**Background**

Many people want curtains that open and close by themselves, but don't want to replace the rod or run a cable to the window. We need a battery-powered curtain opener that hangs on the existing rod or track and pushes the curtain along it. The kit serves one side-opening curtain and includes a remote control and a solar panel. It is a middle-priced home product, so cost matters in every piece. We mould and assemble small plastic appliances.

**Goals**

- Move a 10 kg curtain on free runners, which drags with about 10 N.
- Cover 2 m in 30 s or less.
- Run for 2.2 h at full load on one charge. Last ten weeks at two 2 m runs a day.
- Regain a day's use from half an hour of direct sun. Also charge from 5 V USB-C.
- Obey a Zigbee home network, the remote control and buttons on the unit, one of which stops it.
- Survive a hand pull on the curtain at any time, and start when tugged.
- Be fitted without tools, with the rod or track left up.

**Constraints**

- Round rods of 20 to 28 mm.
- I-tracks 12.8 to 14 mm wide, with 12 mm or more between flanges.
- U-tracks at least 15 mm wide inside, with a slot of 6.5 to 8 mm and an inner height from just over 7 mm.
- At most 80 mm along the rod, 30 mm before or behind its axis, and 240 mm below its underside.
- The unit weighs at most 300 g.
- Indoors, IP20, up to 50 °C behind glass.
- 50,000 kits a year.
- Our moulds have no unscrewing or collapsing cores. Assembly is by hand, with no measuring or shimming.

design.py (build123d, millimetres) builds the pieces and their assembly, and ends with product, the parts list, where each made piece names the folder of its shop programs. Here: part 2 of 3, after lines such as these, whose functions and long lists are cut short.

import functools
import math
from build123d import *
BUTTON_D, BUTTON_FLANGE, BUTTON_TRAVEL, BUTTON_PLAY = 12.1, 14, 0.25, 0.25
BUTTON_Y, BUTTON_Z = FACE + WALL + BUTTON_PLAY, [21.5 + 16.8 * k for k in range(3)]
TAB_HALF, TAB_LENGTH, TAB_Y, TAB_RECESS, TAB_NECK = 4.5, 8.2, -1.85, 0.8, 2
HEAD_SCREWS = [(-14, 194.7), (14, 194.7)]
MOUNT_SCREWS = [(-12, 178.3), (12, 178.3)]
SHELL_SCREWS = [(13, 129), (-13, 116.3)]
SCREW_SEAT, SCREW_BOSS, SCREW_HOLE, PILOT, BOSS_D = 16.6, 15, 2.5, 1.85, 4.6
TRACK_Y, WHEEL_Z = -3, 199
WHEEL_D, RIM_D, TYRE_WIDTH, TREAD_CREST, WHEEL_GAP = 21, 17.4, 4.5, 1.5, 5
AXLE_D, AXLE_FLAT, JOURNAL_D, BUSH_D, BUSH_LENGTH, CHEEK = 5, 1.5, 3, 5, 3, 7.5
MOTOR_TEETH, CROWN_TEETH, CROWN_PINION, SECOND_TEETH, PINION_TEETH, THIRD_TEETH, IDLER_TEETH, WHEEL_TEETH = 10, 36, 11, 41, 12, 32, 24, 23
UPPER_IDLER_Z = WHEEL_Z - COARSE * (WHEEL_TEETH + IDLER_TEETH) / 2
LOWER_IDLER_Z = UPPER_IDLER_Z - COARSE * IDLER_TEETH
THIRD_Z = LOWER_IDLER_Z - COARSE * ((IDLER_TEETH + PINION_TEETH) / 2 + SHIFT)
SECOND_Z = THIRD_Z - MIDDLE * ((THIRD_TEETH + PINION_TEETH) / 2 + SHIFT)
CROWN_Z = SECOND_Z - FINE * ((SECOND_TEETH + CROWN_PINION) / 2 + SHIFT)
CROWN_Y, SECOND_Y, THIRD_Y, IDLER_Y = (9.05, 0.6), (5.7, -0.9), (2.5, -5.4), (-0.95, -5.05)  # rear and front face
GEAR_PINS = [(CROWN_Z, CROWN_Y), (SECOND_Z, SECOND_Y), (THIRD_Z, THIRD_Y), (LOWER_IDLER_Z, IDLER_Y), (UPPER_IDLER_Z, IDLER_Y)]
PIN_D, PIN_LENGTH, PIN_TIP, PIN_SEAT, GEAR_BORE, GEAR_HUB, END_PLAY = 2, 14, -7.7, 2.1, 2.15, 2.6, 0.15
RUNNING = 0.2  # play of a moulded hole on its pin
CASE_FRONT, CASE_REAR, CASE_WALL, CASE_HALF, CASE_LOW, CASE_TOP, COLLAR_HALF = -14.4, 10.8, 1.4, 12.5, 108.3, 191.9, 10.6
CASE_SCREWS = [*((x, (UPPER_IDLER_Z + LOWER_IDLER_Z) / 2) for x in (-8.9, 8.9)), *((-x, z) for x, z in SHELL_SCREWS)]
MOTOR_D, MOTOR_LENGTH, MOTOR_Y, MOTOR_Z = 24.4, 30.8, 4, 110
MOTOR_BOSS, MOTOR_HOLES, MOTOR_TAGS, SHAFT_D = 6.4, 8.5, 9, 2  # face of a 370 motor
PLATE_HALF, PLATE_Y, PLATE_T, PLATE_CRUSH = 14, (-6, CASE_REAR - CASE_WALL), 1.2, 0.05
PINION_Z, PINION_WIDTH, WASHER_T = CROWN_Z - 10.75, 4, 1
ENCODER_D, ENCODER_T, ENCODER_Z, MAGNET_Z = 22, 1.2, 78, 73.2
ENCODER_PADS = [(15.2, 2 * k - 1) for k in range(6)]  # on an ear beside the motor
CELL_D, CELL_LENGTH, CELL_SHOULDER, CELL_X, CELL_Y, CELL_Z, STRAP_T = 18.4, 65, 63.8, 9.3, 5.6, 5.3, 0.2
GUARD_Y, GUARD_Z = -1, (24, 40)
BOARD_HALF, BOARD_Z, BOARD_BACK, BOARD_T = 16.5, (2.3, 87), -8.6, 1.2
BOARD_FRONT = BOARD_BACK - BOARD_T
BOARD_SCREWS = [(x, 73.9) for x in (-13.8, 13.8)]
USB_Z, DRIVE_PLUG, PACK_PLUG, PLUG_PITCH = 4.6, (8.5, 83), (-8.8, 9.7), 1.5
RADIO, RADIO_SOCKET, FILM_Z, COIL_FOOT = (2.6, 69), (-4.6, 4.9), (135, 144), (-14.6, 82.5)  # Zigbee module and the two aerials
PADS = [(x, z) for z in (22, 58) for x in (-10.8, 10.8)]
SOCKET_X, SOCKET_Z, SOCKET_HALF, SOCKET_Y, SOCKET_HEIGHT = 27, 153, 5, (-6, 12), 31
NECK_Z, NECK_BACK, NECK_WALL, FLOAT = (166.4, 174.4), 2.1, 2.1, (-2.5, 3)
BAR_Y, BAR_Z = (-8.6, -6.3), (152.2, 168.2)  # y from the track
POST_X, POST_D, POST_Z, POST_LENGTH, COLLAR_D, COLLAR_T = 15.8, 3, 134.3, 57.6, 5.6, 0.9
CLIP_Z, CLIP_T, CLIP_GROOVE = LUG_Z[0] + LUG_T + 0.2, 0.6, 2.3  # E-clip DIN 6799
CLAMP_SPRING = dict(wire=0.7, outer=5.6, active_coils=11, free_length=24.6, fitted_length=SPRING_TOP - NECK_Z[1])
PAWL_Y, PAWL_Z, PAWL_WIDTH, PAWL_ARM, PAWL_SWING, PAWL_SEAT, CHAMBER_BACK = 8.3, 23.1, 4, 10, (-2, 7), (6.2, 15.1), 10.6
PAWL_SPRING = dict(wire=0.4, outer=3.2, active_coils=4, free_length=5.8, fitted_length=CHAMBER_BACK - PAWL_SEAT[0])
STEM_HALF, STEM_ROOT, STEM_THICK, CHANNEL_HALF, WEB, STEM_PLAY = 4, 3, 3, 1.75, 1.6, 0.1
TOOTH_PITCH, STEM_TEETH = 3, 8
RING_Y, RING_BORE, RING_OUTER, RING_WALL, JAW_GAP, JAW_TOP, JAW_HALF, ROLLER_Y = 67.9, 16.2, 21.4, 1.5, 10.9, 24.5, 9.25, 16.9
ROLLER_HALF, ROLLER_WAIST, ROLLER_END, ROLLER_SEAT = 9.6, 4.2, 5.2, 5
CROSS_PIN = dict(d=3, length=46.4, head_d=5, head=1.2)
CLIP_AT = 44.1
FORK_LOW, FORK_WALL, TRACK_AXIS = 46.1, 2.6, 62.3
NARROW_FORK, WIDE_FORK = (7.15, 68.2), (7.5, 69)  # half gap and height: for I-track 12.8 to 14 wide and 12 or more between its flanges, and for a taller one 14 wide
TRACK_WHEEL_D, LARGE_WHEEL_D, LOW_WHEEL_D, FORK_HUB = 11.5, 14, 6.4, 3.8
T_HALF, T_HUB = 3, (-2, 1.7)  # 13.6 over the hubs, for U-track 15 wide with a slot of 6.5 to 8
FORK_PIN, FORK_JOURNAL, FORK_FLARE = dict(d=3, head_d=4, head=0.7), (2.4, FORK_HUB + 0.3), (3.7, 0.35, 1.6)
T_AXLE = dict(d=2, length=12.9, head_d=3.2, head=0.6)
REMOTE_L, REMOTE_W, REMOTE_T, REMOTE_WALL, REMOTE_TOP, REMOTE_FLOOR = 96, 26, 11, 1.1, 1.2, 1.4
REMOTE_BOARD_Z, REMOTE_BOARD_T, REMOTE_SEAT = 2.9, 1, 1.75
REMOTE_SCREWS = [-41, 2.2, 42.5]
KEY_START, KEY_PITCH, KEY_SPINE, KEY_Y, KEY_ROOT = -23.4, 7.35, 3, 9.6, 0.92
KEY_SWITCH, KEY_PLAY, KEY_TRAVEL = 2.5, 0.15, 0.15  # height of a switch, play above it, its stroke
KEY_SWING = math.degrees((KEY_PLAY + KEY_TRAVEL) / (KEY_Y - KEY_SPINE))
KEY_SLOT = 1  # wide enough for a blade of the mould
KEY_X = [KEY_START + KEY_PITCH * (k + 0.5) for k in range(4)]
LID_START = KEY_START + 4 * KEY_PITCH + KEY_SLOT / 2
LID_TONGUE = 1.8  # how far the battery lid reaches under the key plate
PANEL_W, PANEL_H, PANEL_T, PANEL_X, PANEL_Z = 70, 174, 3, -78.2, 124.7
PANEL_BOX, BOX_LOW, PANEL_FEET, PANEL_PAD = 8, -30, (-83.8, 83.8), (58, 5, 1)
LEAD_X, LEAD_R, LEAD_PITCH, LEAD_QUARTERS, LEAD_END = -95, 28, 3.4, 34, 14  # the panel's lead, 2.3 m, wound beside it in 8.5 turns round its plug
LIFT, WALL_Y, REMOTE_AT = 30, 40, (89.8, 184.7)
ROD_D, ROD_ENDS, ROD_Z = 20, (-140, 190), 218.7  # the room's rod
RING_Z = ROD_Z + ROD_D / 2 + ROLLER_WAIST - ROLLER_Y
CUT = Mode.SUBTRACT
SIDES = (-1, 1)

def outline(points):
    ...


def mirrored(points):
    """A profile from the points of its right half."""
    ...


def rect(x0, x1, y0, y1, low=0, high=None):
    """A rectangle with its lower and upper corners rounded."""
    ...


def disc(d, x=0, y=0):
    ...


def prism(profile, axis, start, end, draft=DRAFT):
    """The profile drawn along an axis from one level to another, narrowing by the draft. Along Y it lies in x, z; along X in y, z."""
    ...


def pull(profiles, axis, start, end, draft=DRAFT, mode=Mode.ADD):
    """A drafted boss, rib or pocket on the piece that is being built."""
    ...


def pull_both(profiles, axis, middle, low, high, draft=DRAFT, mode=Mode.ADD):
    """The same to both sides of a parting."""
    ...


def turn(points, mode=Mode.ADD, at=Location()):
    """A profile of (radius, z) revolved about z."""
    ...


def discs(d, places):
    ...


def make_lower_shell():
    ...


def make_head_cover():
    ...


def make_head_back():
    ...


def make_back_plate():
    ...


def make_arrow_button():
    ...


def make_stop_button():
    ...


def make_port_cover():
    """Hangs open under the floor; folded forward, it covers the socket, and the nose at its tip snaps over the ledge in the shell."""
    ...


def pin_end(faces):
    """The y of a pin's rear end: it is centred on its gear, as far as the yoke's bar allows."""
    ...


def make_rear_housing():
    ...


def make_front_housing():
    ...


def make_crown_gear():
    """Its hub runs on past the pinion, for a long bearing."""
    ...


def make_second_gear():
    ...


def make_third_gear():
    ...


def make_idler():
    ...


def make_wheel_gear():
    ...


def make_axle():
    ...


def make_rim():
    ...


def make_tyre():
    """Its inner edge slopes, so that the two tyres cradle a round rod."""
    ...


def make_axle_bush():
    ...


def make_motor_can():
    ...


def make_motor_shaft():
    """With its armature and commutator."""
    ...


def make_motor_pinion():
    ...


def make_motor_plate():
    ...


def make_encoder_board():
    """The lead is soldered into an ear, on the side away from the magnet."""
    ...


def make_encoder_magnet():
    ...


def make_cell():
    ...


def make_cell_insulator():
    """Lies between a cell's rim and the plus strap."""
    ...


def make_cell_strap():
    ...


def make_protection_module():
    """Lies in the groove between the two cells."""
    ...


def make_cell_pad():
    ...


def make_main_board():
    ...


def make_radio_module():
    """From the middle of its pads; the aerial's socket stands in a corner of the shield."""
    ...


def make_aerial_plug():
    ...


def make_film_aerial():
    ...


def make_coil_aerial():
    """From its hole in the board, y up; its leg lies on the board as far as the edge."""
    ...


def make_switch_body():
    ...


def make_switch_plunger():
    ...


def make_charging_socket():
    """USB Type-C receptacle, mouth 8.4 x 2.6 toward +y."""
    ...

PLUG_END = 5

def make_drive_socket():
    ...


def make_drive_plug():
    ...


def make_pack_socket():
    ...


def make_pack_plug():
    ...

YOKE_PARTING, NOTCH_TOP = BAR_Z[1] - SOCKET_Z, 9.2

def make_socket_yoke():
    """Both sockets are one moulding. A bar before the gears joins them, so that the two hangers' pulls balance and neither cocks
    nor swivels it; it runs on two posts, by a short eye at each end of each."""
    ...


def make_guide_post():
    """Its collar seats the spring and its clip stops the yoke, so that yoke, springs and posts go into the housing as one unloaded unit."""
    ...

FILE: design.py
def make_post_clip():
    with BuildPart() as clip:
        pull(disc(6), "Z", 0, CLIP_T, 0)
        pull([disc(CLIP_GROOVE), rect(0, 4, -0.95, 0.95)], "Z", 0, CLIP_T, 0, CUT)
    return clip.part


def make_pawl():
    """In the socket's frame. The pivot lies above and behind the tooth, so that the stem's pull draws the tooth in and presses the stem
    flat against the socket's front wall; each click takes 0.4 of overtravel. The lip lies before the pivot: a thumb that pushes the socket up
    only shuts the pawl, and under the clamp it takes 5 N or more, backward, to open it."""
    front, tip, tooth, (seat, spring) = STEM_HALF + 0.45, STEM_ROOT + 0.15, PAWL_Z - PAWL_ARM, PAWL_SEAT
    back, pad, lip, half = 8.9, SOCKET_Y[1] - 0.1, (PAWL_Y - 1.9, PAWL_Y - 0.1), PAWL_WIDTH / 2
    side = [(PAWL_Y - 1.6, PAWL_Z), (front, spring + 2.6), (front, tooth + 3.2), (tip, tooth + 0.35), (tip, tooth), (front, tooth),  # tooth
            (front, 11.6), (back - 0.4, 6.2), (back - 0.4, 3), (lip[0], 0.8), (lip[0], -1.6), (lip[1], -1.6), (lip[1], -0.2), (back + 0.6, 1),  # tail
            (pad, 1), (pad, 4.1), (pad - 0.4, 4.5), (pad, 4.9), (pad, NOTCH_TOP - 0.6), (back, NOTCH_TOP - 0.6), (back, 10.2),  # tongue, with its groove
            (seat + 1.2, spring - 1.9), (seat, spring - 1.9), (seat, spring + 1.9), (back - 0.6, spring + 1.9),  # spring seat
            (back, PAWL_Z - 2), (CHAMBER_BACK - 0.3, PAWL_Z + 4), (CHAMBER_BACK - 0.3, PAWL_Z + 5), (back - 0.4, PAWL_Z + 5)]  # heel, the stop when no stem is in
    with BuildPart() as pawl:
        pull_both(outline(side), "X", 0, -half, half)
        pull_both(disc(4.1, PAWL_Y, PAWL_Z), "X", 0, -half, half)
        pull_both(rect(lip[0] + 0.1, lip[1] - 0.1, -1.55, -0.5), "X", 0, -3.25, 3.25)  # the lip that a finger draws back
        pull(disc(PAWL_SPRING["outer"] - 2 * PAWL_SPRING["wire"] + 0.06, 0, spring), "Y", seat - 0.2, seat + 1.3, 4)  # the spigot that grips the spring
        pull(disc(PIN_D + RUNNING, PAWL_Y, PAWL_Z), "X", -half, half, 0, CUT)
    return pawl.part


def coil(wire, outer, fitted_length, **_):
    with BuildPart() as spring:
        turn([(outer / 2 - wire, 0), (outer / 2, 0), (outer / 2, fitted_length), (outer / 2 - wire, fitted_length)])
    return spring.part


def make_clamp_spring():
    return coil(**CLAMP_SPRING)


def make_pawl_spring():
    return coil(**PAWL_SPRING)


# ---------------------------------------------------------------- hangers: y up the stem, z along the rod

def stem(top, channel_end, upper=()):
    """The toothed stem that all hangers share; upper replaces the top of its outline."""
    edge = [(STEM_HALF, 0), (STEM_HALF, TOOTH_PITCH)]
    for k in range(1, STEM_TEETH + 1):
        edge += [(STEM_ROOT, k * TOOTH_PITCH), (STEM_HALF, (k + 1) * TOOTH_PITCH - 0.5), (STEM_HALF, (k + 1) * TOOTH_PITCH)]
    last = (STEM_TEETH + 1) * TOOTH_PITCH
    edge += [(STEM_ROOT, last), (STEM_HALF, last + TOOTH_PITCH - 0.5), *(upper or [(STEM_HALF, top)])]
    pull_both(mirrored(edge), "Z", 0, -STEM_THICK, STEM_THICK, 0.5)
    pull(rect(-CHANNEL_HALF, CHANNEL_HALF, TOOTH_PITCH - 0.4, channel_end), "Z", STEM_THICK, WEB - STEM_THICK, 1, CUT)


def make_ring_hanger():
    """A ribbed ring, open at the top between two wide jaws that carry the roller's pin.
    With the pin drawn, the jaws spring over a 28 mm rod at 1.3% of strain."""
    with BuildSketch() as ring:
        Circle(RING_OUTER)
        add(rect(-RING_OUTER, RING_OUTER, 0, JAW_TOP, 0, 4.5))
        Circle(RING_BORE, mode=CUT)
        add(rect(-JAW_GAP, JAW_GAP, 0, JAW_TOP), mode=CUT)
        fillet([v for v in ring.vertices() if abs(abs(v.X) - JAW_GAP) < 0.01], 1)
    with BuildSketch() as pockets:
        Circle(RING_OUTER - RING_WALL)
        add(rect(RING_WALL - RING_OUTER, RING_OUTER - RING_WALL, 0, JAW_TOP - RING_WALL, 0, 3))
        Circle(RING_BORE + RING_WALL, mode=CUT)
        add(rect(-JAW_GAP - RING_WALL, JAW_GAP + RING_WALL, 0, JAW_TOP), mode=CUT)
        with PolarLocations(RING_BORE + 2.5, 5, 180, 225):
            Rectangle(6, 1.2, mode=CUT)
    with BuildSketch() as side:
        with BuildLine():
            Polyline((6.5, STEM_THICK), (-RING_OUTER - 1, STEM_THICK), (-RING_OUTER - 1, 0), (JAW_TOP + 1, 0), (JAW_TOP + 1, JAW_HALF), (16.5, JAW_HALF))
            Spline((6.5, STEM_THICK), (10.6, 5.4), (16.5, JAW_HALF), tangents=((1, 0), (1, 0)))
        make_face()
        mirror(about=Plane.XZ)
    with BuildPart() as head:
        pull_both(ring.face(), "Z", 0, -JAW_HALF, JAW_HALF, 0.5)
        pull(side.face(), "X", -RING_OUTER - 1, RING_OUTER + 1, 0, Mode.INTERSECT)
        for s in SIDES:
            pull(list(pockets.faces()), "Z", s * JAW_HALF, s * WEB / 2, 0.5, CUT)
            pull(disc(6.2, ROLLER_Y), "X", s * (JAW_GAP + 0.7), s * (RING_OUTER - 0.7), 0)
        pull(disc(CROSS_PIN["d"] + RUNNING, ROLLER_Y), "X", -RING_OUTER, RING_OUTER, 0, CUT)
    with BuildPart() as hanger:
        stem(RING_Y - RING_OUTER + 0.9, RING_Y - RING_OUTER - 0.1)
        with Locations((0, RING_Y)):
            add(head.part)
    return hanger.part


def make_roller():
    """Waisted, so that it keeps to the top of the rod."""
    with BuildPart() as roller:
        with BuildSketch(Plane.XZ):
            with BuildLine():
                ThreePointArc((ROLLER_END, -ROLLER_HALF), (ROLLER_WAIST, 0), (ROLLER_END, ROLLER_HALF))
                Polyline((ROLLER_END, ROLLER_HALF), (ROLLER_SEAT / 2, ROLLER_HALF), (ROLLER_SEAT / 2, ROLLER_HALF - 3), (2.05, ROLLER_HALF - 3.3), (1.95, 0),
                         (2.05, 3.3 - ROLLER_HALF), (ROLLER_SEAT / 2, 3 - ROLLER_HALF), (ROLLER_SEAT / 2, -ROLLER_HALF), (ROLLER_END, -ROLLER_HALF))
            make_face()
        revolve(axis=Axis.Z)
    return roller.part


def make_roller_bush():
    bore, seat = (CROSS_PIN["d"] + RUNNING) / 2, ROLLER_SEAT / 2 + 0.045
    with BuildPart() as bush:
        turn([(bore, -2.9), (seat - 0.3, -2.9), (seat, -2.6), (seat, 0), (3.2, 0), (3.1, 0.8), (2.8, 1.05), (bore + 0.2, 1.05), (bore, 0.85)])
    return bush.part


def pin_profile(d, length, head_d, head):
    return [(0, -length), (d / 2 - 0.25, -length), (d / 2, -length + 0.4), (d / 2, 0), (head_d / 2, 0), (head_d / 2, head - 0.3), (head_d / 2 - 0.4, head), (0, head)]


def make_cross_pin():
    with BuildPart() as pin:
        turn(pin_profile(**CROSS_PIN))
        pull(disc(1, 0, -CLIP_AT), "Y", -2, 2, 0, CUT)
    return pin.part


def make_hairpin_clip():
    with BuildPart() as clip:
        with BuildLine() as wire:
            FilletPolyline((0, -5.6), (0, 5.6), (2.6, 5.6), (1.9, -0.7), (1, -2.5), (2.3, -5.2), radius=0.9)
        with BuildSketch(Plane((0, -5.6, 0), z_dir=(0, 1, 0))):
            Circle(0.4)
        sweep(path=wire.line)
    return clip.part


def fork_hole(gap, side):
    """The seat of a wheel's pin, with a lead-in on the outside."""
    mouth = side * (gap + FORK_WALL)
    return [prism(disc(FORK_PIN["d"] - 0.06, TRACK_AXIS), "X", side * gap, mouth, 0), prism(disc(FORK_PIN["d"] + 0.4, TRACK_AXIS), "X", mouth, mouth - side * 0.35, 40)]


def fork(gap, top):
    outer = gap + FORK_WALL
    with BuildPart() as hanger:
        pull_both(mirrored([(outer - 4.2, FORK_LOW), (outer, FORK_LOW + 4.4), (outer, top), (gap, top), (gap, FORK_LOW + 5.5), (gap - 2.8, FORK_LOW + 2.7)]), "Z", 0, -STEM_THICK, STEM_THICK, 0.5)
        fillet([e for e in hanger.edges().filter_by(Axis.X) if e.center().Y > top - 1 and abs(e.center().Z) > 1], 2)
        stem(FORK_LOW + 1, FORK_LOW)
        add([hole for s in SIDES for hole in fork_hole(gap, s)], mode=CUT)
    return hanger.part


def make_narrow_fork():
    return fork(*NARROW_FORK)


def make_wide_fork():
    return fork(*WIDE_FORK)


def make_t_hanger():
    """Its neck passes the slot of a U-track."""
    low, top = 55.5, 65.8
    with BuildPart() as hanger:
        stem(low, 48.3, [(STEM_HALF, 48.3), (2.8, 49.3), (2.8, low + 0.5)])
        pull(rect(-1.1, 1.1, 47, low - 0.2), "Z", STEM_THICK, WEB - STEM_THICK + 0.2, 1, CUT)
        pull_both(rect(-T_HALF, T_HALF, low, top, 0.5), "Z", 0, -STEM_THICK, STEM_THICK, 0.5)
        for s in SIDES:
            pull([rect(t * 0.8, t * (T_HALF + 1), low + 1.3, top - 1.2) for t in SIDES], "Z", s * STEM_THICK, s * (STEM_THICK - 1.2), 1, CUT)
        pull(disc(4.2, TRACK_AXIS), "X", -T_HALF, T_HALF, 0)
        pull(disc(T_AXLE["d"] + RUNNING, TRACK_AXIS), "X", -T_HALF, T_HALF, 0, CUT)
    return hanger.part


def make_low_t_hanger():
    shoulder = 54.7
    with BuildSketch() as neck:
        Ellipse(2.8, 2.6)
    with BuildPart() as hanger:
        stem(shoulder, shoulder - 1.8)
        pull(neck.face(), "Y", shoulder - 0.5, TRACK_AXIS, 0)
        pull(disc(5.4, TRACK_AXIS), "X", -T_HALF, T_HALF, 0)
        pull(disc(T_AXLE["d"] + RUNNING, TRACK_AXIS), "X", -T_HALF, T_HALF, 0, CUT)
    return hanger.part


def track_wheel(d, hub, hole):
    """A lens with a round tread and a hub."""
    r, (low, high), bore = d / 2, hub, hole / 2
    with BuildPart() as wheel:
        with BuildSketch(Plane.XZ):
            with BuildLine():
                Polyline((r - 1.2, 1.2), (3.1, 1.35), (2.8, high), (bore + 0.25, high), (bore, high - 0.25), (bore, low + 0.25), (bore + 0.25, low), (2.8, low), (3.1, -1.35), (r - 1.2, -1.2))
                ThreePointArc((r - 1.2, -1.2), (r, 0), (r - 1.2, 1.2))
            make_face()
        revolve(axis=Axis.Z)
    return wheel.part


def head_recess():
    """Sinks the T axle's head flush with the wheel."""
    pull(disc(T_AXLE["head_d"] + 0.15), "Z", T_HUB[1], T_HUB[1] - T_AXLE["head"], 2, CUT)


def make_track_wheel():
    """Pressed on the axle of a T hanger."""
    blank = track_wheel(TRACK_WHEEL_D, T_HUB, T_AXLE["d"] - 0.06)
    with BuildPart() as wheel:
        add(blank)
        head_recess()
    return wheel.part


def make_fork_wheel():
    return track_wheel(TRACK_WHEEL_D, (-FORK_HUB / 2, FORK_HUB / 2), FORK_JOURNAL[0] + RUNNING)


def make_large_fork_wheel():
    return track_wheel(LARGE_WHEEL_D, (-FORK_HUB / 2, FORK_HUB / 2), FORK_JOURNAL[0] + RUNNING)


LOW_CREST = T_HUB[1] - 1


def make_low_wheel():
    r, (low, high), bore = LOW_WHEEL_D / 2, T_HUB, T_AXLE["d"] / 2 - 0.03
    with BuildPart() as wheel:
        with BuildSketch(Plane.XZ):
            with BuildLine():
                Polyline((r - 1, high), (bore, high), (bore, low + 0.25), (bore + 0.25, low), (1.9, low), (r - 1, LOW_CREST - 1))
                ThreePointArc((r - 1, LOW_CREST - 1), (r, LOW_CREST), (r - 1, high))
            make_face()
        revolve(axis=Axis.Z)
        head_recess()
    return wheel.part


def fork_pin_profile(flared=True):
    """As set, or as headed, with as much metal in its straight hollow tip."""
    (d, length), (wide, thick, bore) = FORK_JOURNAL, FORK_FLARE
    end = -FORK_WALL - length
    rim = end - (thick if flared else thick * (wide ** 2 - bore ** 2) / (d ** 2 - bore ** 2))
    tip = [(wide / 2, rim), (wide / 2, end), (d / 2, end)] if flared else [(d / 2, rim)]
    return [(0, end), (bore / 2, end), (bore / 2, rim), *tip, (d / 2, -FORK_WALL), (FORK_PIN["d"] / 2 - 0.15, -FORK_WALL), (FORK_PIN["d"] / 2, 0.4 - FORK_WALL),
            *pin_profile(length=0, **FORK_PIN)[3:]]


def make_fork_pin():
    """A semi-tubular shoulder rivet, pressed in from outside through prong and wheel; the same stroke flares its tip on an anvil in the fork's gap."""
    with BuildPart() as pin:
        turn(fork_pin_profile())
    return pin.part


def make_t_axle():
    """Its head keeps one wheel; its tip is knurled for the other."""
    with BuildPart() as axle:
        turn(pin_profile(**T_AXLE))
    return axle.part


# ---------------------------------------------------------------- remote control, from the middle of its back

TOP_END, TOP_HALF = REMOTE_L / 2 - REMOTE_WALL - 0.15, REMOTE_W / 2 - REMOTE_WALL - 0.15
TOP_UNDER, REMOTE_BOARD_TOP = REMOTE_T - REMOTE_TOP, REMOTE_BOARD_Z + REMOTE_BOARD_T
REMOTE_BOARD = (TOP_END - 0.4, TOP_HALF - 0.2)


def remote_room():
    x, y = REMOTE_L / 2 - REMOTE_WALL, REMOTE_W / 2 - REMOTE_WALL
    return prism(rect(-x, x, -y, y, 1.5), "Z", REMOTE_T, REMOTE_FLOOR)


def make_remote_base():
    x, y, floor = REMOTE_L / 2, REMOTE_W / 2, REMOTE_FLOOR
    screws = [(s, 0) for s in REMOTE_SCREWS]
    with BuildPart() as base:
        pull(rect(-x, x, -y, y, 2.6), "Z", REMOTE_T, 0)
        fillet(base.faces().sort_by(Axis.Z)[0].edges(), 1)
        add(remote_room(), mode=CUT)
        pull([rect(s - 0.6, s + 0.6, -y + 0.7, y - 0.7) for s in (-30, -16, -8, 14, 36)], "Z", floor, REMOTE_BOARD_Z, 1)
        pull(discs(6.4, screws), "Z", floor, REMOTE_BOARD_Z, 1)
        pull(discs(4.3, screws), "Z", 0, REMOTE_SEAT, 1, CUT)
        pull(discs(2.3, screws), "Z", REMOTE_SEAT, REMOTE_BOARD_Z, 1, CUT)
    return base.part


def remote_feet(screws, ribs):
    """Screw bosses and ribs by which a top plate stands on the board."""
    places = [(x, 0) for x in screws]
    pull(discs(4.2, places), "Z", TOP_UNDER, REMOTE_BOARD_TOP)
    pull(discs(1.6, places), "Z", REMOTE_BOARD_TOP, TOP_UNDER, 0, CUT)
    pull([rect(x0, x1, y, y + 1.2) for x0, x1 in ribs for y in (0.3 - TOP_HALF, TOP_HALF - 1.5)], "Z", TOP_UNDER, REMOTE_BOARD_TOP, 0.5)


def key_roots():
    return [prism(rect(KEY_START, LID_START, s * 5.35 - 3.05, s * 5.35 + 3.05), "Z", TOP_UNDER, REMOTE_T - KEY_ROOT, 35) for s in SIDES]


def make_key_plate():
    """Eight keys are cut free on both sides of a spine; each is thinned to the least wall from its root to its pip, and bends with about 2 N."""
    rows = [(KEY_SPINE, TOP_HALF + 1), (-TOP_HALF - 1, -KEY_SPINE)]
    with BuildPart() as plate:
        pull(rect(-TOP_END, LID_START + 4, -TOP_HALF, TOP_HALF, 1.4), "Z", TOP_UNDER, REMOTE_T, 1)
        pull(rect(LID_START - 0.2, LID_START + 5, -TOP_HALF - 1, TOP_HALF + 1), "Z", REMOTE_T, TOP_UNDER, 1, CUT)
        pull([rect(KEY_START + k * KEY_PITCH - KEY_SLOT / 2, KEY_START + k * KEY_PITCH + KEY_SLOT / 2, *row) for k in range(5) for row in rows], "Z", REMOTE_T, TOP_UNDER, 1, CUT)
        pull(rect(KEY_START - 0.2, KEY_START + 0.2, -KEY_SPINE - 0.5, KEY_SPINE + 0.5), "Z", REMOTE_T, REMOTE_T - 0.15, 3, CUT)
        add(key_roots(), mode=CUT)
        pull([disc(2, x, s * KEY_Y) for x in KEY_X for s in SIDES], "Z", TOP_UNDER, REMOTE_BOARD_TOP + KEY_SWITCH + KEY_PLAY, 1)
        remote_feet(REMOTE_SCREWS[:2], [(-43, -26)])
    return plate.part


def make_battery_lid():
    with BuildPart() as lid:
        pull(rect(LID_START - 4, TOP_END, -TOP_HALF, TOP_HALF, 1.4), "Z", TOP_UNDER, REMOTE_T, 1)
        pull(rect(LID_START - 5, LID_START, -TOP_HALF - 1, TOP_HALF + 1), "Z", REMOTE_T, TOP_UNDER, 1, CUT)
        pull([rect(LID_START + 1 + 1.25 * k, LID_START + 1.8 + 1.25 * k, -2, 2) for k in range(3)], "Z", REMOTE_T, REMOTE_T + 0.3, 40)
        pull(rect(LID_START - LID_TONGUE, LID_START + 2, -2.5, 2.5), "Z", TOP_UNDER, TOP_UNDER - 1.1, 1)  # tongue under the key plate
        remote_feet(REMOTE_SCREWS[2:], [(8, 13), (37, 44)])
    return lid.part


def make_remote_board():
    x, y = REMOTE_BOARD
    with BuildPart() as board:
        with BuildSketch():
            add(rect(-x, x, -y, y, 1.5))
            with Locations(*((s, 0) for s in REMOTE_SCREWS)):
                Circle(1.1, mode=CUT)
        extrude(amount=REMOTE_BOARD_T)
    return board.part


# ---------------------------------------------------------------- bought pieces

def make_solar_panel():
    """Two columns of ten cells, each with eleven fingers, under poured epoxy."""
    with BuildPart() as panel:
        with BuildSketch():
            RectangleRounded(PANEL_W, PANEL_H, 4)
        extrude(amount=PANEL_T)
        fillet(panel.faces().sort_by(Axis.Z)[-1].outer_wire().edges(), 1.8)
        finger = prism(mirrored([(0.45, -0.05), (0, 0.18)]), "X", -15.2, 15.2, 0)
        with Locations((0, 0, PANEL_T)), GridLocations(34.2, 15.3, 2, 10), GridLocations(1, 1.33, 1, 11):
            add(finger)
        # Junction box of the charging lead, and two long feet, whose pads keep the box 0.5 off the wall
        pull(rect(-12, 12, BOX_LOW, 0, 3), "Z", 0, 0.5 - PANEL_BOX, 0)
        pull([rect(-30, 30, y - 2.9, y + 2.9, 2) for y in PANEL_FEET], "Z", 0, PANEL_PAD[2] - PANEL_BOX, 0)
    return panel.part


def make_panel_pad():
    """Sticks a foot of the panel to the wall."""
    with BuildPart() as pad:
        pull(rect(-PANEL_PAD[0] / 2, PANEL_PAD[0] / 2, -PANEL_PAD[1] / 2, PANEL_PAD[1] / 2, 1), "Z", 0, PANEL_PAD[2], 0)
    return pad.part


def make_panel_plug():
    """USB Type-C plug, shell 8.25 x 2.4, moulded on the end of the panel's lead"""
    with BuildPart() as plug:
        pull(rect(-5.5, 5.5, -2.9, 2.9, 2), "Z", 0, -18, 0)
        pull(rect(-4.125, 4.125, -1.2, 1.2, 1.1), "Z", -18, -24.65, 0)
        pull(rect(-3.4, 3.4, -0.4, 0.4), "Z", -19, -24.65, 0, CUT)
    return plug.part


def make_curtain_rod():
    """The room's rod with its two wall brackets, along x."""
    reach = WALL_Y - TRACK_Y
    with BuildPart() as rod:
        pull(disc(ROD_D), "X", *ROD_ENDS, 0)
        for end, way in zip(ROD_ENDS, SIDES):
            pull(disc(28), "X", end, end + way * 16, 0)
            pull(disc(10, end + way * 8), "Y", 0, reach, 0)
            pull(disc(32, end + way * 8), "Y", reach - 3, reach, 0)
    return rod.part


def cross_recess(top, size):
    for w, h in ((size, size / 4), (size / 4, size)):
        pull(rect(-w / 2, w / 2, -h / 2, h / 2), "Z", top, top - size * 0.4, 5, CUT)


@functools.cache
def tapping_screw(d, length):
    head = 0.83 * d
    with BuildPart() as screw:
        turn([(0, -length), (0.1 * d, -length), (d / 2, 0.8 * d - length), (d / 2, 0), (0.95 * d, 0), (0.95 * d, 0.5 * head), (0.84 * d, 0.83 * head), (0.63 * d, head), (0, head)])
        cross_recess(head, d)
    return screw.part


def make_long_screw():
    return tapping_screw(2.2, 28)


def make_housing_screw():
    return tapping_screw(2.2, 22)


def make_mount_screw():
    return tapping_screw(2.2, 8)


def make_board_screw():
    return tapping_screw(1.7, 5)


def make_remote_screw():
    return tapping_screw(2, 7)


def make_motor_screw():
    with BuildPart() as screw:
        turn([(0, -6), (1.15, -6), (1.5, -5.65), (1.5, 0), (2.8, 0), (2.8, 1.1), (2.4, 1.9), (1.6, 2.4), (0, 2.4)])
        cross_recess(2.4, 3)
    return screw.part


def make_lock_washer():
    with BuildPart() as washer:
        turn([(1.55, 0), (2.8, 0), (2.8, WASHER_T), (1.55, WASHER_T)])
    return washer.part


def dowel(d, length):
    with BuildPart() as pin:
        Cylinder(d / 2, length, align=(Align.CENTER, Align.CENTER, Align.MIN))
        chamfer(pin.edges().filter_by(GeomType.CIRCLE), d / 10)
    return pin.part


def make_gear_pin():
    return dowel(PIN_D, PIN_LENGTH)


def make_pawl_pin():
    return dowel(PIN_D, 2 * SOCKET_HALF)


# ---------------------------------------------------------------- places

def at(x, y, z):
    """A point of the body, as it hangs."""
    return [x, y, z + LIFT]


def upright(x, y, z):
    return Location(at(x, y, z))


def forward(x, y, z):
    """The piece's z toward the room, its y up."""
    return Location(Plane(at(x, y, z), (1, 0, 0), (0, -1, 0)))


def rearward(x, y, z):
    return Location(Plane(at(x, y, z), (-1, 0, 0), (0, 1, 0)))


def on_board(x, z):
    return forward(x, BOARD_FRONT, z)


def on_wall(x, z, depth):
    """A part of the kit, z above the floor, that stands depth off the wall."""
    return forward(x, WALL_Y - depth, z - LIFT)


def leaning(x, z, wheel_d):
    """A track hanger that lies against the wall with its foot and its wheels."""
    return on_wall(x, z, STEM_THICK) * Rot(X=math.degrees(math.asin((wheel_d / 2 - STEM_THICK) / TRACK_AXIS)))


def lead(x, z):
    """A point of the panel's lead, which is wound up beside the panel."""
    return [PANEL_X + x, WALL_Y - PANEL_BOX / 2, PANEL_Z + z]


def lead_coil():
    """The lead's turns, by quarters, from the outside inward."""
    for k in range(LEAD_QUARTERS + 1):
        r = LEAD_R + LEAD_PITCH * (LEAD_QUARTERS - k) / 4
        x, z, way = ((0, -r, LEFT), (-r, 0, UP), (0, r, RIGHT), (r, 0, DOWN))[k % 4]
        yield (LEAD_X + x, z), way


def across(x, y, side=1):
    """On a hanger: the piece's z along the roller's axis."""
    return Location(Plane((x, y, 0), (0, 0, -side), (side, 0, 0)))


def copies(piece, *numbers):
    return [f"{piece}-{n}" for n in numbers]


def put(names, way, travel):
    return {"put": [names] if isinstance(names, str) else names, "from": way, "travel": travel}


def first(*names):
    return {"put": list(names)}


UP, DOWN, FORE, AFT, LEFT, RIGHT = [0, 0, 1], [0, 0, -1], [0, -1, 0], [0, 1, 0], [-1, 0, 0], [1, 0, 0]

if __name__ == "__main__":
    body, motor = upright(0, 0, 0), upright(0, MOTOR_Y, MOTOR_Z)
    treads = [forward(0, TRACK_Y - WHEEL_GAP / 2, WHEEL_Z), rearward(0, TRACK_Y + WHEEL_GAP / 2, WHEEL_Z)]
    sockets = [upright(s * SOCKET_X, TRACK_Y, SOCKET_Z) for s in SIDES]
    switches = [on_board(0, z) for z in BUTTON_Z]
    radio, drive_port, pack_port = on_board(*RADIO), on_board(*DRIVE_PLUG), on_board(*PACK_PLUG) * Rot(Z=90)
    # Rings 1 and 2 are the working pair, plugged in and hung on the rod
    rings = [Location(Plane(at(s * SOCKET_X, TRACK_Y, RING_Z - RING_Y), FORE, LEFT)) for s in SIDES]
    rings += [on_wall(x, 70.5, JAW_HALF) for x in (46.5, 94.8)]
    narrow = [leaning(x, 0.2, TRACK_WHEEL_D) for x in (35, 56.5)]
    wide = [leaning(x, 0.2, LARGE_WHEEL_D) for x in (78.6, 101.3)]
    tees = [leaning(x, 0.2, TRACK_WHEEL_D) for x in (120.5, 137)]
    low_tees = [leaning(x, 71, LOW_WHEEL_D) for x in (124.5, 140.5)]
    forks = [(p, NARROW_FORK[0]) for p in narrow] + [(p, WIDE_FORK[0]) for p in wide]
    fork_wheels = [p * across(s * (gap - FORK_JOURNAL[1] / 2), TRACK_AXIS, s) for p, gap in forks for s in SIDES]
    tee_wheels = [p * across(s * (T_HALF + 0.1 - T_HUB[0]), TRACK_AXIS, s) for p in tees + low_tees for s in SIDES]
    remote, roller_y = on_wall(*REMOTE_AT, 0), RING_Y + ROLLER_Y

    arrow, idler, rim, tyre, bush, cell, strap = make_arrow_button(), make_idler(), make_rim(), make_tyre(), make_axle_bush(), make_cell(), make_cell_strap()
    ring, roller, roller_bush, cross_pin, clip = make_ring_hanger(), make_roller(), make_roller_bush(), make_cross_pin(), make_hairpin_clip()
    narrow_fork, wide_fork, tee, low_tee = make_narrow_fork(), make_wide_fork(), make_t_hanger(), make_low_t_hanger()
    pawl = make_pawl()

    assembly = Compound(children=[
        upright(0, TRACK_Y, ROD_Z) * make_curtain_rod(),  # Curtain rod-1
        body * make_back_plate(),  # Back plate-1
        body * make_lower_shell(),  # Lower shell-1
        body * make_head_cover(),  # Head cover-1
        body * make_head_back(),  # Head back-1
        body * make_port_cover(),  # Port cover-1
        forward(0, BUTTON_Y, BUTTON_Z[0]) * Rot(Z=180) * arrow,  # Arrow button-1
        forward(0, BUTTON_Y, BUTTON_Z[1]) * make_stop_button(),  # Stop button-1
        forward(0, BUTTON_Y, BUTTON_Z[2]) * arrow,  # Arrow button-2
        *[rearward(x, SCREW_SEAT, z) * make_long_screw() for x, z in HEAD_SCREWS + SHELL_SCREWS],  # Long screw
        *[rearward(x, SCREW_SEAT, z) * make_mount_screw() for x, z in MOUNT_SCREWS],  # Mount screw
        body * make_rear_housing(),  # Rear housing-1
        body * make_front_housing(),  # Front housing-1
        *[rearward(x, CASE_REAR, z) * make_housing_screw() for x, z in CASE_SCREWS],  # Housing screw
        *[forward(0, pin_end(faces), z) * make_gear_pin() for z, faces in GEAR_PINS],  # Gear pin
        forward(0, CROWN_Y[0], CROWN_Z) * make_crown_gear(),  # Crown gear-1
        forward(0, SECOND_Y[0], SECOND_Z) * make_second_gear(),  # Second gear-1
        forward(0, THIRD_Y[0], THIRD_Z) * make_third_gear(),  # Third gear-1
        forward(0, IDLER_Y[0], LOWER_IDLER_Z) * idler,  # Idler-1
        forward(0, IDLER_Y[0], UPPER_IDLER_Z) * Rot(Z=180 / IDLER_TEETH) * idler,  # Idler-2
        forward(0, TRACK_Y, WHEEL_Z) * make_axle(),  # Axle-1
        forward(0, TRACK_Y, WHEEL_Z) * make_wheel_gear(),  # Wheel gear-1
        *[p * rim for p in treads],  # Rim
        *[p * tyre for p in treads],  # Tyre
        forward(0, TRACK_Y - CHEEK, WHEEL_Z) * bush,  # Axle bush-1
        rearward(0, TRACK_Y + CHEEK, WHEEL_Z) * bush,  # Axle bush-2
        motor * make_motor_can(),  # Motor can-1

        motor * make_motor_shaft(),  # Motor shaft-1
        motor * make_motor_plate(),  # Motor plate-1
        *[motor * Pos(s * MOTOR_HOLES, 0, PLATE_T) * make_lock_washer() for s in SIDES],  # Lock washer
        *[motor * Pos(s * MOTOR_HOLES, 0, PLATE_T + WASHER_T) * make_motor_screw() for s in SIDES],  # Motor screw
        upright(0, MOTOR_Y, PINION_Z) * Rot(Z=90) * make_motor_pinion(),  # Motor pinion-1
        upright(0, MOTOR_Y, ENCODER_Z) * Rot(X=180) * make_encoder_board(),  # Encoder board-1
        upright(0, MOTOR_Y, MAGNET_Z) * make_encoder_magnet(),  # Encoder magnet-1
        *[upright(s * CELL_X, CELL_Y, CELL_Z) * cell for s in SIDES],  # Cell
        *[upright(s * CELL_X, CELL_Y, CELL_Z + CELL_SHOULDER) * make_cell_insulator() for s in SIDES],  # Cell insulator
        *[upright(0, CELL_Y, z) * strap for z in (CELL_Z - STRAP_T, CELL_Z + CELL_LENGTH)],  # Cell strap
        upright(0, GUARD_Y, GUARD_Z[0]) * make_protection_module(),  # Protection module-1
        *[rearward(x, BOARD_BACK, z) * make_cell_pad() for x, z in PADS],  # Cell pad
        forward(0, BOARD_BACK, 0) * make_main_board(),  # Main board-1
        *[on_board(x, z) * make_board_screw() for x, z in BOARD_SCREWS],  # Board screw
        *[p * make_switch_body() for p in switches],  # Switch body
        *[p * make_switch_plunger() for p in switches],  # Switch plunger
        rearward(0, BOARD_BACK, USB_Z) * Rot(Z=180) * make_charging_socket(),  # Charging socket-1
        drive_port * make_drive_socket(),  # Drive socket-1
        drive_port * make_drive_plug(),  # Drive plug-1
        pack_port * make_pack_socket(),  # Pack socket-1
        pack_port * make_pack_plug(),  # Pack plug-1
        radio * make_radio_module(),  # Radio module-1
        radio * Pos(*RADIO_SOCKET, 0.9) * make_aerial_plug(),  # Aerial plug-1
        forward(0, CASE_FRONT, FILM_Z[0]) * make_film_aerial(),  # Film aerial-1
        on_board(*COIL_FOOT) * make_coil_aerial(),  # Coil aerial-1
        upright(0, TRACK_Y, SOCKET_Z) * make_socket_yoke(),  # Socket yoke-1
        *[upright(s * POST_X, TRACK_Y, POST_Z) * make_guide_post() for s in SIDES],  # Guide post
        *[upright(s * POST_X, TRACK_Y, CLIP_Z) * Rot(Z=-90) * make_post_clip() for s in SIDES],  # Post clip
        *[upright(s * POST_X, TRACK_Y, NECK_Z[1]) * make_clamp_spring() for s in SIDES],  # Clamp spring
        *[p * pawl for p in sockets],  # Pawl
        *[p * Pos(-SOCKET_HALF, PAWL_Y, PAWL_Z) * Rot(Y=90) * make_pawl_pin() for p in sockets],  # Pawl pin
        *[p * Pos(0, *PAWL_SEAT) * Rot(X=-90) * make_pawl_spring() for p in sockets],  # Pawl spring
        *[p * ring for p in rings],  # Ring hanger
        *[p * across(0, roller_y) * roller for p in rings],  # Roller
        *[p * across(s * ROLLER_HALF, roller_y, s) * roller_bush for p in rings for s in SIDES],  # Roller bush
        *[p * across(RING_OUTER, roller_y) * cross_pin for p in rings],  # Cross pin
        *[p * across(RING_OUTER - CLIP_AT, roller_y) * clip for p in rings],  # Hairpin clip
        *[p * narrow_fork for p in narrow],  # Narrow fork
        *[p * wide_fork for p in wide],  # Wide fork
        *[p * tee for p in tees],  # T hanger
        *[p * low_tee for p in low_tees],  # Low T hanger
        *[p * make_fork_wheel() for p in fork_wheels[:4]],  # Fork wheel
        *[p * make_large_fork_wheel() for p in fork_wheels[4:]],  # Large fork wheel
        *[p * make_track_wheel() for p in tee_wheels[:4]],  # Track wheel
        *[p * make_low_wheel() for p in tee_wheels[4:]],  # Low wheel
        *[p * across(s * (gap + FORK_WALL), TRACK_AXIS, s) * make_fork_pin() for p, gap in forks for s in SIDES],  # Fork pin
        *[p * across(T_HALF + 0.1 + T_HUB[1] - T_HUB[0] - T_AXLE["head"], TRACK_AXIS) * make_t_axle() for p in tees + low_tees],  # T axle
        remote * make_remote_base(),  # Remote base-1
        remote * Pos(0, 0, REMOTE_BOARD_Z) * make_remote_board(),  # Remote board-1
        remote * make_key_plate(),  # Key plate-1
        remote * make_battery_lid(),  # Battery lid-1
        *[remote * Pos(x, 0, REMOTE_SEAT) * Rot(X=180) * make_remote_screw() for x in REMOTE_SCREWS],  # Remote screw
        on_wall(PANEL_X, PANEL_Z, PANEL_BOX) * make_solar_panel(),  # Solar panel-1
        *[on_wall(PANEL_X, PANEL_Z + y, 0) * make_panel_pad() for y in PANEL_FEET],  # Panel pad
        Location(lead(LEAD_X + LEAD_END, LEAD_END)) * make_panel_plug(),  # Panel plug-1
    ])

    WHITE, PALE, BLACK = "#f1f1f1 plastic", "#d6d6d8 plastic", "black plastic"
    MOTOR = "370 DC motor 3.7 V 1.35 A, 6400 r/min at 5 mN m, with knurled shaft and rear shaft"
    SWITCH = "tactile switch 5.2 x 5.2 x 1.5, 1.6 N"
    made = {
        "Back plate": ("ABS", WHITE), "Lower shell": ("ABS", WHITE), "Head cover": ("ABS", "#e2e2e4 plastic"), "Head back": ("ABS", "#e2e2e4 plastic"),
        "Port cover": ("TPE", "#b4b4b4 plastic"), "Arrow button": ("ABS", WHITE), "Stop button": ("ABS", WHITE),
        "Rear housing": ("PA6-GF30", PALE), "Front housing": ("PA6-GF30", PALE), "Motor plate": ("galvanised steel DX51D", "zinc steel"),
        "Motor pinion": ("brass C360", "brass"), "Crown gear": ("PA6", "#efe8d2 plastic"), "Second gear": ("acetal (POM)", WHITE),
        "Third gear": ("PA6", "#efe8d2 plastic"), "Idler": ("acetal (POM)", WHITE), "Wheel gear": ("sintered steel", "steel"),
        "Axle": ("stainless steel 303", "stainless steel"), "Rim": ("PA6", PALE), "Tyre": ("TPU", "black rubber"),
        "Socket yoke": ("PA6-GF30", PALE), "Guide post": ("stainless steel 304", "stainless steel"), "Pawl": ("acetal (POM)", PALE),
        "Clamp spring": ("spring steel", "steel"), "Pawl spring": ("spring steel", "steel"),
        "Main board": ("FR4", "green"), "Encoder board": ("FR4", "green"), "Remote board": ("FR4", "black"), "Cell pad": ("foam", "black foam"),
        "Ring hanger": ("PA6", "#e6e6e8 plastic"), "Roller": ("acetal (POM)", "#e6e6e8 plastic"), "Roller bush": ("PA6", BLACK),
        "Narrow fork": ("PA6", "#e6e6e8 plastic"), "Wide fork": ("PA6", "#e6e6e8 plastic"), "T hanger": ("PA6", "#e6e6e8 plastic"), "Low T hanger": ("PA6", "#e6e6e8 plastic"),
        "Track wheel": ("acetal (POM)", BLACK), "Fork wheel": ("acetal (POM)", BLACK), "Large fork wheel": ("acetal (POM)", BLACK), "Low wheel": ("acetal (POM)", "#e6e6e8 plastic"),
        "Cross pin": ("stainless steel 304", "stainless steel"), "Fork pin": ("stainless steel 304", "stainless steel"), "T axle": ("stainless steel 304", "stainless steel"),
        "Remote base": ("ABS", WHITE), "Key plate": ("ABS", WHITE), "Battery lid": ("ABS", WHITE),
    }
    bought = {
        "Curtain rod": {"bought": "curtain rod 20 mm with two wall brackets", "material": "aluminium", "finish": "aluminium", "grams": 90},
        "Long screw": {"bought": "TAPPING 2.2x28"}, "Housing screw": {"bought": "TAPPING 2.2x22"}, "Mount screw": {"bought": "TAPPING 2.2x8"},
        "Board screw": {"bought": "TAPPING 1.7x5"}, "Remote screw": {"bought": "TAPPING 2x7"}, "Motor screw": {"bought": "ISO7045 M3x6"},
        "Lock washer": {"bought": "spring lock washer DIN 7980 for M3", "material": "spring steel", "finish": "zinc steel", "grams": 0.1},
        "Gear pin": {"bought": "ISO2338 2x14"}, "Post clip": {"bought": "DIN6799 2.3"},
        "Pawl pin": {"bought": "grooved pin ISO 8745, 2x10", "material": "steel", "finish": "zinc steel", "grams": 0.24},
        "Axle bush": {"bought": "oiled sintered bronze bush 3x5x3", "material": "bronze", "finish": "bronze", "grams": 0.3},
        "Motor can": {"bought": MOTOR, "material": "steel", "finish": "zinc steel", "grams": 31,
                      "threads": [{"male": False, "d": 3, "pitch": 0.5, "from": [s * MOTOR_HOLES, 0, 0], "to": [s * MOTOR_HOLES, 0, -4.5]} for s in SIDES]},
        "Motor shaft": {"bought": MOTOR, "material": "steel", "finish": "steel", "grams": 15},
        "Encoder magnet": {"bought": "six-pole ferrite ring magnet 12x2x2", "material": "ferrite", "finish": "#303030 plastic", "grams": 0.8},
        "Cell": {"bought": "lithium-ion cell 18650, 3.7 V 2000 mAh", "material": "mild steel S235", "finish": "#58c060 plastic", "grams": 44},
        "Cell insulator": {"bought": "self-adhesive insulating ring, fish paper 17.6x10x0.3", "material": "card", "finish": "#5f8f7a plastic", "grams": 0.05},
        "Cell strap": {"bought": "nickel-plated steel battery strip 6x0.2", "material": "steel", "finish": "nickel", "grams": 0.2},
        "Protection module": {"bought": "1S lithium protection module 3 A with 10k thermistor", "material": "FR4", "finish": "#1c5c30 plastic", "grams": 0.5},
        "Switch body": {"bought": SWITCH, "material": "steel", "finish": "nickel", "grams": 0.08},
        "Switch plunger": {"bought": SWITCH, "material": "brass", "finish": "brass", "grams": 0.02},
        "Charging socket": {"bought": "USB-C socket, 6 pins, 5 V 3 A", "material": "steel", "finish": "nickel", "grams": 0.6},
        "Drive socket": {"bought": "Pico-Lock socket 1.5 mm, 6 ways, 2 A", "finish": BLACK, "grams": 0.2},
        "Drive plug": {"bought": "Pico-Lock plug 1.5 mm, 6 ways, 2 A", "finish": BLACK, "grams": 0.15},
        "Pack socket": {"bought": "Pico-Lock socket 1.5 mm, 4 ways, 2 A", "finish": BLACK, "grams": 0.15},
        "Pack plug": {"bought": "Pico-Lock plug 1.5 mm, 4 ways, 2 A", "finish": BLACK, "grams": 0.1},
        "Radio module": {"bought": "Zigbee controller module ESP32-C6-MINI-1U, 3.3 V, with MHF3 aerial socket", "material": "FR4", "finish": "nickel", "grams": 0.8},
        "Film aerial": {"bought": "self-adhesive film aerial 2.4 GHz, 18x9, with 0.81 coaxial lead", "material": "copper", "finish": BLACK, "grams": 0.2},
        "Aerial plug": {"bought": "MHF3 coaxial plug, crimped on the aerial's lead", "material": "brass", "finish": "brass", "grams": 0.03},
        "Coil aerial": {"bought": "helical aerial tuned to 433 MHz, 4.6x17, wire 0.5", "material": "phosphor bronze", "finish": "copper", "grams": 0.4},
        "Hairpin clip": {"bought": "hairpin clip 0.8 for a 3 mm pin", "material": "spring steel", "finish": "zinc steel", "grams": 0.1},
        "Solar panel": {"bought": "epoxy solar panel 5 V 1.5 W, 174x70, on two feet, with 2.3 m two-core lead", "material": "FR4", "finish": "#1f1f21 plastic", "grams": 70},
        "Panel pad": {"bought": "self-adhesive acrylic foam pad 58x5x1", "material": "foam", "finish": "black foam", "grams": 0.2},
        "Panel plug": {"bought": "USB-C plug, moulded on a two-core lead", "material": "PVC", "finish": WHITE, "grams": 2},
    }

    pieces = {name: {"folder": name.lower().replace(" ", "_"), "material": material, "finish": finish} for name, (material, finish) in made.items()}
    pieces["Fork pin"]["set"] = True

    hands = [(1, "left", -1), (2, "right", 1)]
    buttons = list(zip((1, 2, 3), ("close button", "stop button", "open button"), ("Arrow button-1", "Stop button-1", "Arrow button-2"), BUTTON_Z))
    gears = [("crown gear", "Crown gear-1", CROWN_Z, CROWN_Y), ("second gear", "Second gear-1", SECOND_Z, SECOND_Y), ("third gear", "Third gear-1", THIRD_Z, THIRD_Y),
             ("lower idler", "Idler-1", LOWER_IDLER_Z, IDLER_Y), ("upper idler", "Idler-2", UPPER_IDLER_Z, IDLER_Y)]
    roller_of = lambda n: [f"Roller-{n}", *copies("Roller bush", 2 * n - 1, 2 * n)]
    pin_of = lambda n: [f"Cross pin-{n}", f"Hairpin clip-{n}"]
    fork_names = copies("Narrow fork", 1, 2) + copies("Wide fork", 1, 2)
    fork_wheel_names = copies("Fork wheel", 1, 2, 3, 4) + copies("Large fork wheel", 1, 2, 3, 4)
    tee_names = copies("T hanger", 1, 2) + copies("Low T hanger", 1, 2)
    tee_wheel_names = copies("Track wheel", 1, 2, 3, 4) + copies("Low wheel", 1, 2, 3, 4)
    pad_names, reach = copies("Cell pad", 1, 2, 3, 4), SOCKET_X + JAW_HALF
    push = at(SOCKET_X + STEM_THICK, TRACK_Y, RING_Z - RING_BORE - RING_WALL / 2)
    # What turns on the spare hangers: its name, what it turns on, its copies and its place.
    idle = [*((f"spare pin {n - 2}", "room", pin_of(n), rings[n - 1] * across(0, roller_y)) for n in (3, 4)),
            *((f"spare roller {n - 2}", f"spare pin {n - 2}", roller_of(n), rings[n - 1] * across(0, roller_y)) for n in (3, 4)),
            *((f"fork wheel {k + 1}", "room", [name], fork_wheels[k]) for k, name in enumerate(fork_wheel_names)),
            *((f"T axle {k + 1}", "room", [f"T axle-{k + 1}", *tee_wheel_names[2 * k:2 * k + 2]], p * across(0, TRACK_AXIS)) for k, p in enumerate(tees + low_tees))]

    def wire(colour, *points, d=0.9):
        return {"d": d, "finish": f"{colour} plastic", "through": [["robot", at(*p), way] for p, way in points]}

    def drive_wire(k):
        """Rises from the encoder's ear beside the motor, and comes down over the board's upper edge into its plug."""
        (x, y), pin, top = ENCODER_PADS[k], DRIVE_PLUG[0] - PLUG_PITCH * (k - 2.5), 96 - k
        return [((x, MOTOR_Y - y, ENCODER_Z), UP), ((x, MOTOR_Y - y, top), UP), ((pin, BOARD_FRONT - 1, top), DOWN), ((pin, BOARD_FRONT - 1, DRIVE_PLUG[1] + PLUG_END), DOWN)]

    def pack_wire(k):
        """Runs down the groove between the cells, across the left one, and round through the board's notch into its plug."""
        x, y, z, end = 1.1 * k - 1.6, BOARD_BACK + 3.8, PACK_PLUG[1] - PLUG_PITCH * (k - 1.5), PACK_PLUG[0] - PLUG_END
        return [((x, GUARD_Y - 0.5, GUARD_Z[0]), DOWN), ((x, y, z + 5), DOWN), ((x - 5, y, z), LEFT), ((end, y, z), LEFT), ((end - 3, y - 3, z), FORE), ((end, BOARD_FRONT - 1, z), RIGHT)]

    aerial_x = RADIO[0] + RADIO_SOCKET[0]

    def press(key):
        return [{"move": {key: depth}, "seconds": 0.15} for depth in (BUTTON_TRAVEL, 0)]

    def ring_steps(n, head, clip_side):
        return [{"group": f"roller {n}", "steps": [first(f"Roller-{n}"), put(f"Roller bush-{2 * n - 1}", clip_side, 6), put(f"Roller bush-{2 * n}", head, 6)]},
                put(f"@roller {n}", UP, 20), put(f"Cross pin-{n}", head, 50), put(f"Hairpin clip-{n}", UP, 14)]

    product = {
        "name": "Curtain robot with hangers, remote control and solar panel",
        "yearly": 50000,
        "pieces": {**pieces, **bought},
        "bodies": {
            "room": ["Curtain rod-1"],
            "robot": ["Back plate-1", "Lower shell-1", "Head cover-1", "Head back-1", "Port cover-1", *copies("Long screw", 1, 2, 3, 4), *copies("Mount screw", 1, 2),
                      "Rear housing-1", "Front housing-1", *copies("Housing screw", 1, 2, 3, 4), *copies("Gear pin", 1, 2, 3, 4, 5), *copies("Axle bush", 1, 2),
                      *copies("Guide post", 1, 2), *copies("Post clip", 1, 2), *copies("Clamp spring", 1, 2),
                      "Motor can-1", "Motor plate-1", *copies("Lock washer", 1, 2), *copies("Motor screw", 1, 2), "Encoder board-1",
                      *copies("Cell", 1, 2), *copies("Cell insulator", 1, 2), *copies("Cell strap", 1, 2), "Protection module-1", *pad_names, "Main board-1", *copies("Board screw", 1, 2),
                      *copies("Switch body", 1, 2, 3), "Charging socket-1", "Drive socket-1", "Drive plug-1", "Pack socket-1", "Pack plug-1",
                      "Radio module-1", "Aerial plug-1", "Film aerial-1", "Coil aerial-1"],
            "yoke": ["Socket yoke-1", *copies("Pawl pin", 1, 2), *copies("Pawl spring", 1, 2)],
            "wheel": ["Axle-1", "Wheel gear-1", *copies("Rim", 1, 2), *copies("Tyre", 1, 2)],
            "motor": ["Motor shaft-1", "Motor pinion-1", "Encoder magnet-1"],
            **{name: [copy] for name, copy, _, _ in gears},
            # A cap is not fixed to its plunger: it rests on it, and the switch's dome returns both
            **{name: [cap, f"Switch plunger-{n}"] for n, name, cap, _ in buttons},
            **{f"{hand} {what}": held for n, hand, _ in hands for what, held in (
                ("pawl", [f"Pawl-{n}"]), ("hanger", [f"Ring hanger-{n}"]), ("pin", pin_of(n)), ("roller", roller_of(n)))},
            **{name: held for name, _, held, _ in idle},
        },
        "joins": [
            ["Lower shell-1", "Back plate-1", "snap"],
            # Bushes and rims are also shut in by their neighbours, and the axle's flat carries the torque.
            ["Axle bush-1", "Front housing-1", "press"], ["Axle bush-2", "Rear housing-1", "press"],
            *[join for n in (1, 2) for join in ([f"Rim-{n}", "Axle-1", "press"], [f"Tyre-{n}", f"Rim-{n}", "overmould"])],
            ["Motor pinion-1", "Motor shaft-1", "press"], ["Encoder magnet-1", "Motor shaft-1", "glue"], ["Encoder board-1", "Motor can-1", "solder"],
            *[[f"Cell strap-{s}", f"Cell-{c}", "weld"] for s in (1, 2) for c in (1, 2)],
            ["Protection module-1", "Cell-1", "glue"], *[[pad, "Main board-1", "glue"] for pad in pad_names],
            *[[part, "Main board-1", "solder"] for part in (*copies("Switch body", 1, 2, 3), "Charging socket-1", "Drive socket-1", "Pack socket-1", "Radio module-1", "Coil aerial-1")],
            ["Film aerial-1", "Front housing-1", "glue"], ["Aerial plug-1", "Radio module-1", "press"], *[[f"Cell insulator-{n}", f"Cell-{n}", "glue"] for n in (1, 2)],
            ["Drive plug-1", "Drive socket-1", "press"], ["Pack plug-1", "Pack socket-1", "press"],
            *[join for n in (1, 2) for join in ([f"Pawl pin-{n}", "Socket yoke-1", "press"], [f"Post clip-{n}", f"Guide post-{n}", "snap"])],
            *[[b, f"Roller-{n}", "press"] for n in (1, 2, 3, 4) for b in roller_of(n)[1:]],  # the ring's jaws also keep them in
            *[[f"Hairpin clip-{n}", f"Cross pin-{n}", "snap"] for n in (1, 2, 3, 4)],
            *[[f"Fork pin-{k + 1}", fork_names[k // 2], "press"] for k in range(8)],
            *[[w, f"T axle-{k // 2 + 1}", "press"] for k, w in enumerate(tee_wheel_names)],
            *[[pad, "Solar panel-1", "glue"] for pad in copies("Panel pad", 1, 2)],
        ],
        "joints": [
            # The robot runs the whole length of any rod, between limits that it is taught. It can also swing about a round rod, and hangs plumb by its weight
            {"name": "travel", "type": "slide", "on": "room", "moves": "robot", "at": at(0, TRACK_Y, ROD_Z), "axis": RIGHT, "range": [ROD_ENDS[0] + reach, ROD_ENDS[1] - reach]},
            {"name": "wheel", "type": "hinge", "on": "robot", "moves": "wheel", "at": at(0, TRACK_Y, WHEEL_Z), "axis": AFT},
            {"name": "motor", "type": "hinge", "on": "robot", "moves": "motor", "at": at(0, MOTOR_Y, MOTOR_Z), "axis": UP},
            *[{"name": name, "type": "hinge", "on": "robot", "moves": name, "at": at(0, sum(faces) / 2, z), "axis": AFT} for name, _, z, faces in gears],
            *[{"name": name, "type": "slide", "on": "robot", "moves": name, "at": at(0, BUTTON_Y, z), "axis": AFT, "range": [0, BUTTON_TRAVEL]} for _, name, _, z in buttons],
            # On the rod the rollers hold the yoke up; it sinks onto the posts' clips only once the hangers are let out.
            {"name": "yoke", "type": "slide", "on": "robot", "moves": "yoke", "at": at(0, TRACK_Y, BAR_Z[0]), "axis": UP, "range": list(FLOAT),
             "after": {f"{hand} hanger": TOOTH_PITCH for _, hand, _ in hands}},
            *[joint for n, hand, s in hands for joint in (
                {"name": f"{hand} pawl", "type": "hinge", "on": "yoke", "moves": f"{hand} pawl", "at": at(s * SOCKET_X, TRACK_Y + PAWL_Y, SOCKET_Z + PAWL_Z), "axis": RIGHT,
                 "range": list(PAWL_SWING)},
                # This range ends where the ring meets the rod. Off the rod, the stem clicks in over all eight teeth, and pulls right out while the pawl's lip is drawn back
                {"name": f"{hand} hanger", "type": "slide", "on": "yoke", "moves": f"{hand} hanger", "at": at(s * SOCKET_X, TRACK_Y, NECK_Z[0]), "axis": UP,
                 "range": [0, RING_BORE + ROLLER_Y - ROLLER_WAIST - ROD_D], "holds_by": [f"Pawl-{n}", f"Ring hanger-{n}"]},
                # With its clip drawn, a cross pin also pulls out and frees the roller
                {"name": f"{hand} pin", "type": "hinge", "on": f"{hand} hanger", "moves": f"{hand} pin", "at": at(s * SOCKET_X, TRACK_Y, RING_Z + ROLLER_Y), "axis": AFT},
                {"name": f"{hand} roller", "type": "hinge", "on": f"{hand} pin", "moves": f"{hand} roller", "at": at(s * SOCKET_X, TRACK_Y, RING_Z + ROLLER_Y), "axis": AFT})],
            *[{"name": name, "type": "hinge", "on": on, "moves": name, "at": list(place.position), "axis": RIGHT} for name, on, _, place in idle],
        ],
        "stops": [{"joint": "yoke", "at": end, "between": ["Socket yoke-1", stop]} for end, stop in zip(FLOAT, ("Post clip-1", "Back plate-1"))],
        "limbs": [{"name": f"{row} key {k + 1}", "of": "Key plate-1", "at": list((remote * Pos(x, s * KEY_SPINE, REMOTE_T - REMOTE_TOP / 2)).position), "axis": [-s, 0, 0], "range": [0, KEY_SWING],
                   "box": [[x - KEY_PITCH / 2, min(s * KEY_SPINE, s * REMOTE_W / 2), REMOTE_BOARD_TOP], [x + KEY_PITCH / 2, max(s * KEY_SPINE, s * REMOTE_W / 2), REMOTE_T + 1]]}
                  for row, s in (("lower", -1), ("upper", 1)) for k, x in enumerate(KEY_X)]
                 + [{"name": "port cover", "of": "Port cover-1", "at": at(0, TAB_Y - 0.1, TAB_RECESS + 0.05), "axis": LEFT, "range": [0, 90],
                     "box": [[-TAB_HALF - 1, TAB_Y - 1.6, -TAB_LENGTH - 1], [TAB_HALF + 1, TAB_Y + 2, TAB_RECESS + 0.05]]}],
        # 68.6 to 1 at 55%: 93 r/min and 0.188 N m at the wheel, 100 mm/s and 18.4 N. Rollers, bushes and tyres take 6.1 to 7.6 N of it, which leaves 10.8 N or more.
        # The springs clamp with 40 N as drawn, 31 N on the lower stop and 51 N on the upper, for 18 to 32 N of grip; the eyes' friction on the greased posts takes under a fifth.
        "couples": [
            # Both tyres bear on the rod
            {"follows": "travel", "drive": "wheel", "friction": True, "between": ["Curtain rod-1", "Tyre-1"]},
            {"follows": "upper idler", "drive": "wheel", "ratio": -WHEEL_TEETH / IDLER_TEETH, "between": ["Idler-2", "Wheel gear-1"]},
            {"follows": "lower idler", "drive": "upper idler", "ratio": -1, "between": ["Idler-1", "Idler-2"]},
            {"follows": "third gear", "drive": "lower idler", "ratio": -IDLER_TEETH / PINION_TEETH, "between": ["Third gear-1", "Idler-1"]},
            {"follows": "second gear", "drive": "third gear", "ratio": -THIRD_TEETH / PINION_TEETH, "between": ["Second gear-1", "Third gear-1"]},
            {"follows": "crown gear", "drive": "second gear", "ratio": -SECOND_TEETH / CROWN_PINION, "between": ["Crown gear-1", "Second gear-1"]},
            {"follows": "motor", "drive": "crown gear", "ratio": CROWN_TEETH / MOTOR_TEETH, "between": ["Motor pinion-1", "Crown gear-1"]},
            *[{"follows": f"{hand} roller", "drive": "travel", "friction": True, "between": [f"Roller-{n}", "Curtain rod-1"]} for n, hand, _ in hands],
        ],
        "followers": [{"joint": f"{hand} pawl", "between": [f"Pawl-{n}", f"Ring hanger-{n}"], "toward": -1} for n, hand, _ in hands],
        "drives": [{"joint": "wheel", "by": ["Motor can-1", "Motor shaft-1"], "rated": 0.188, "peak": 0.235, "speed": 560}],
        # The payload is pushed, not carried: a ring hanger shoves the first ring of a 10 kg curtain, whose weight stays on the rod
        "tools": [{"on": "Ring hanger-2", "at": push, "payload_kg": 10}],
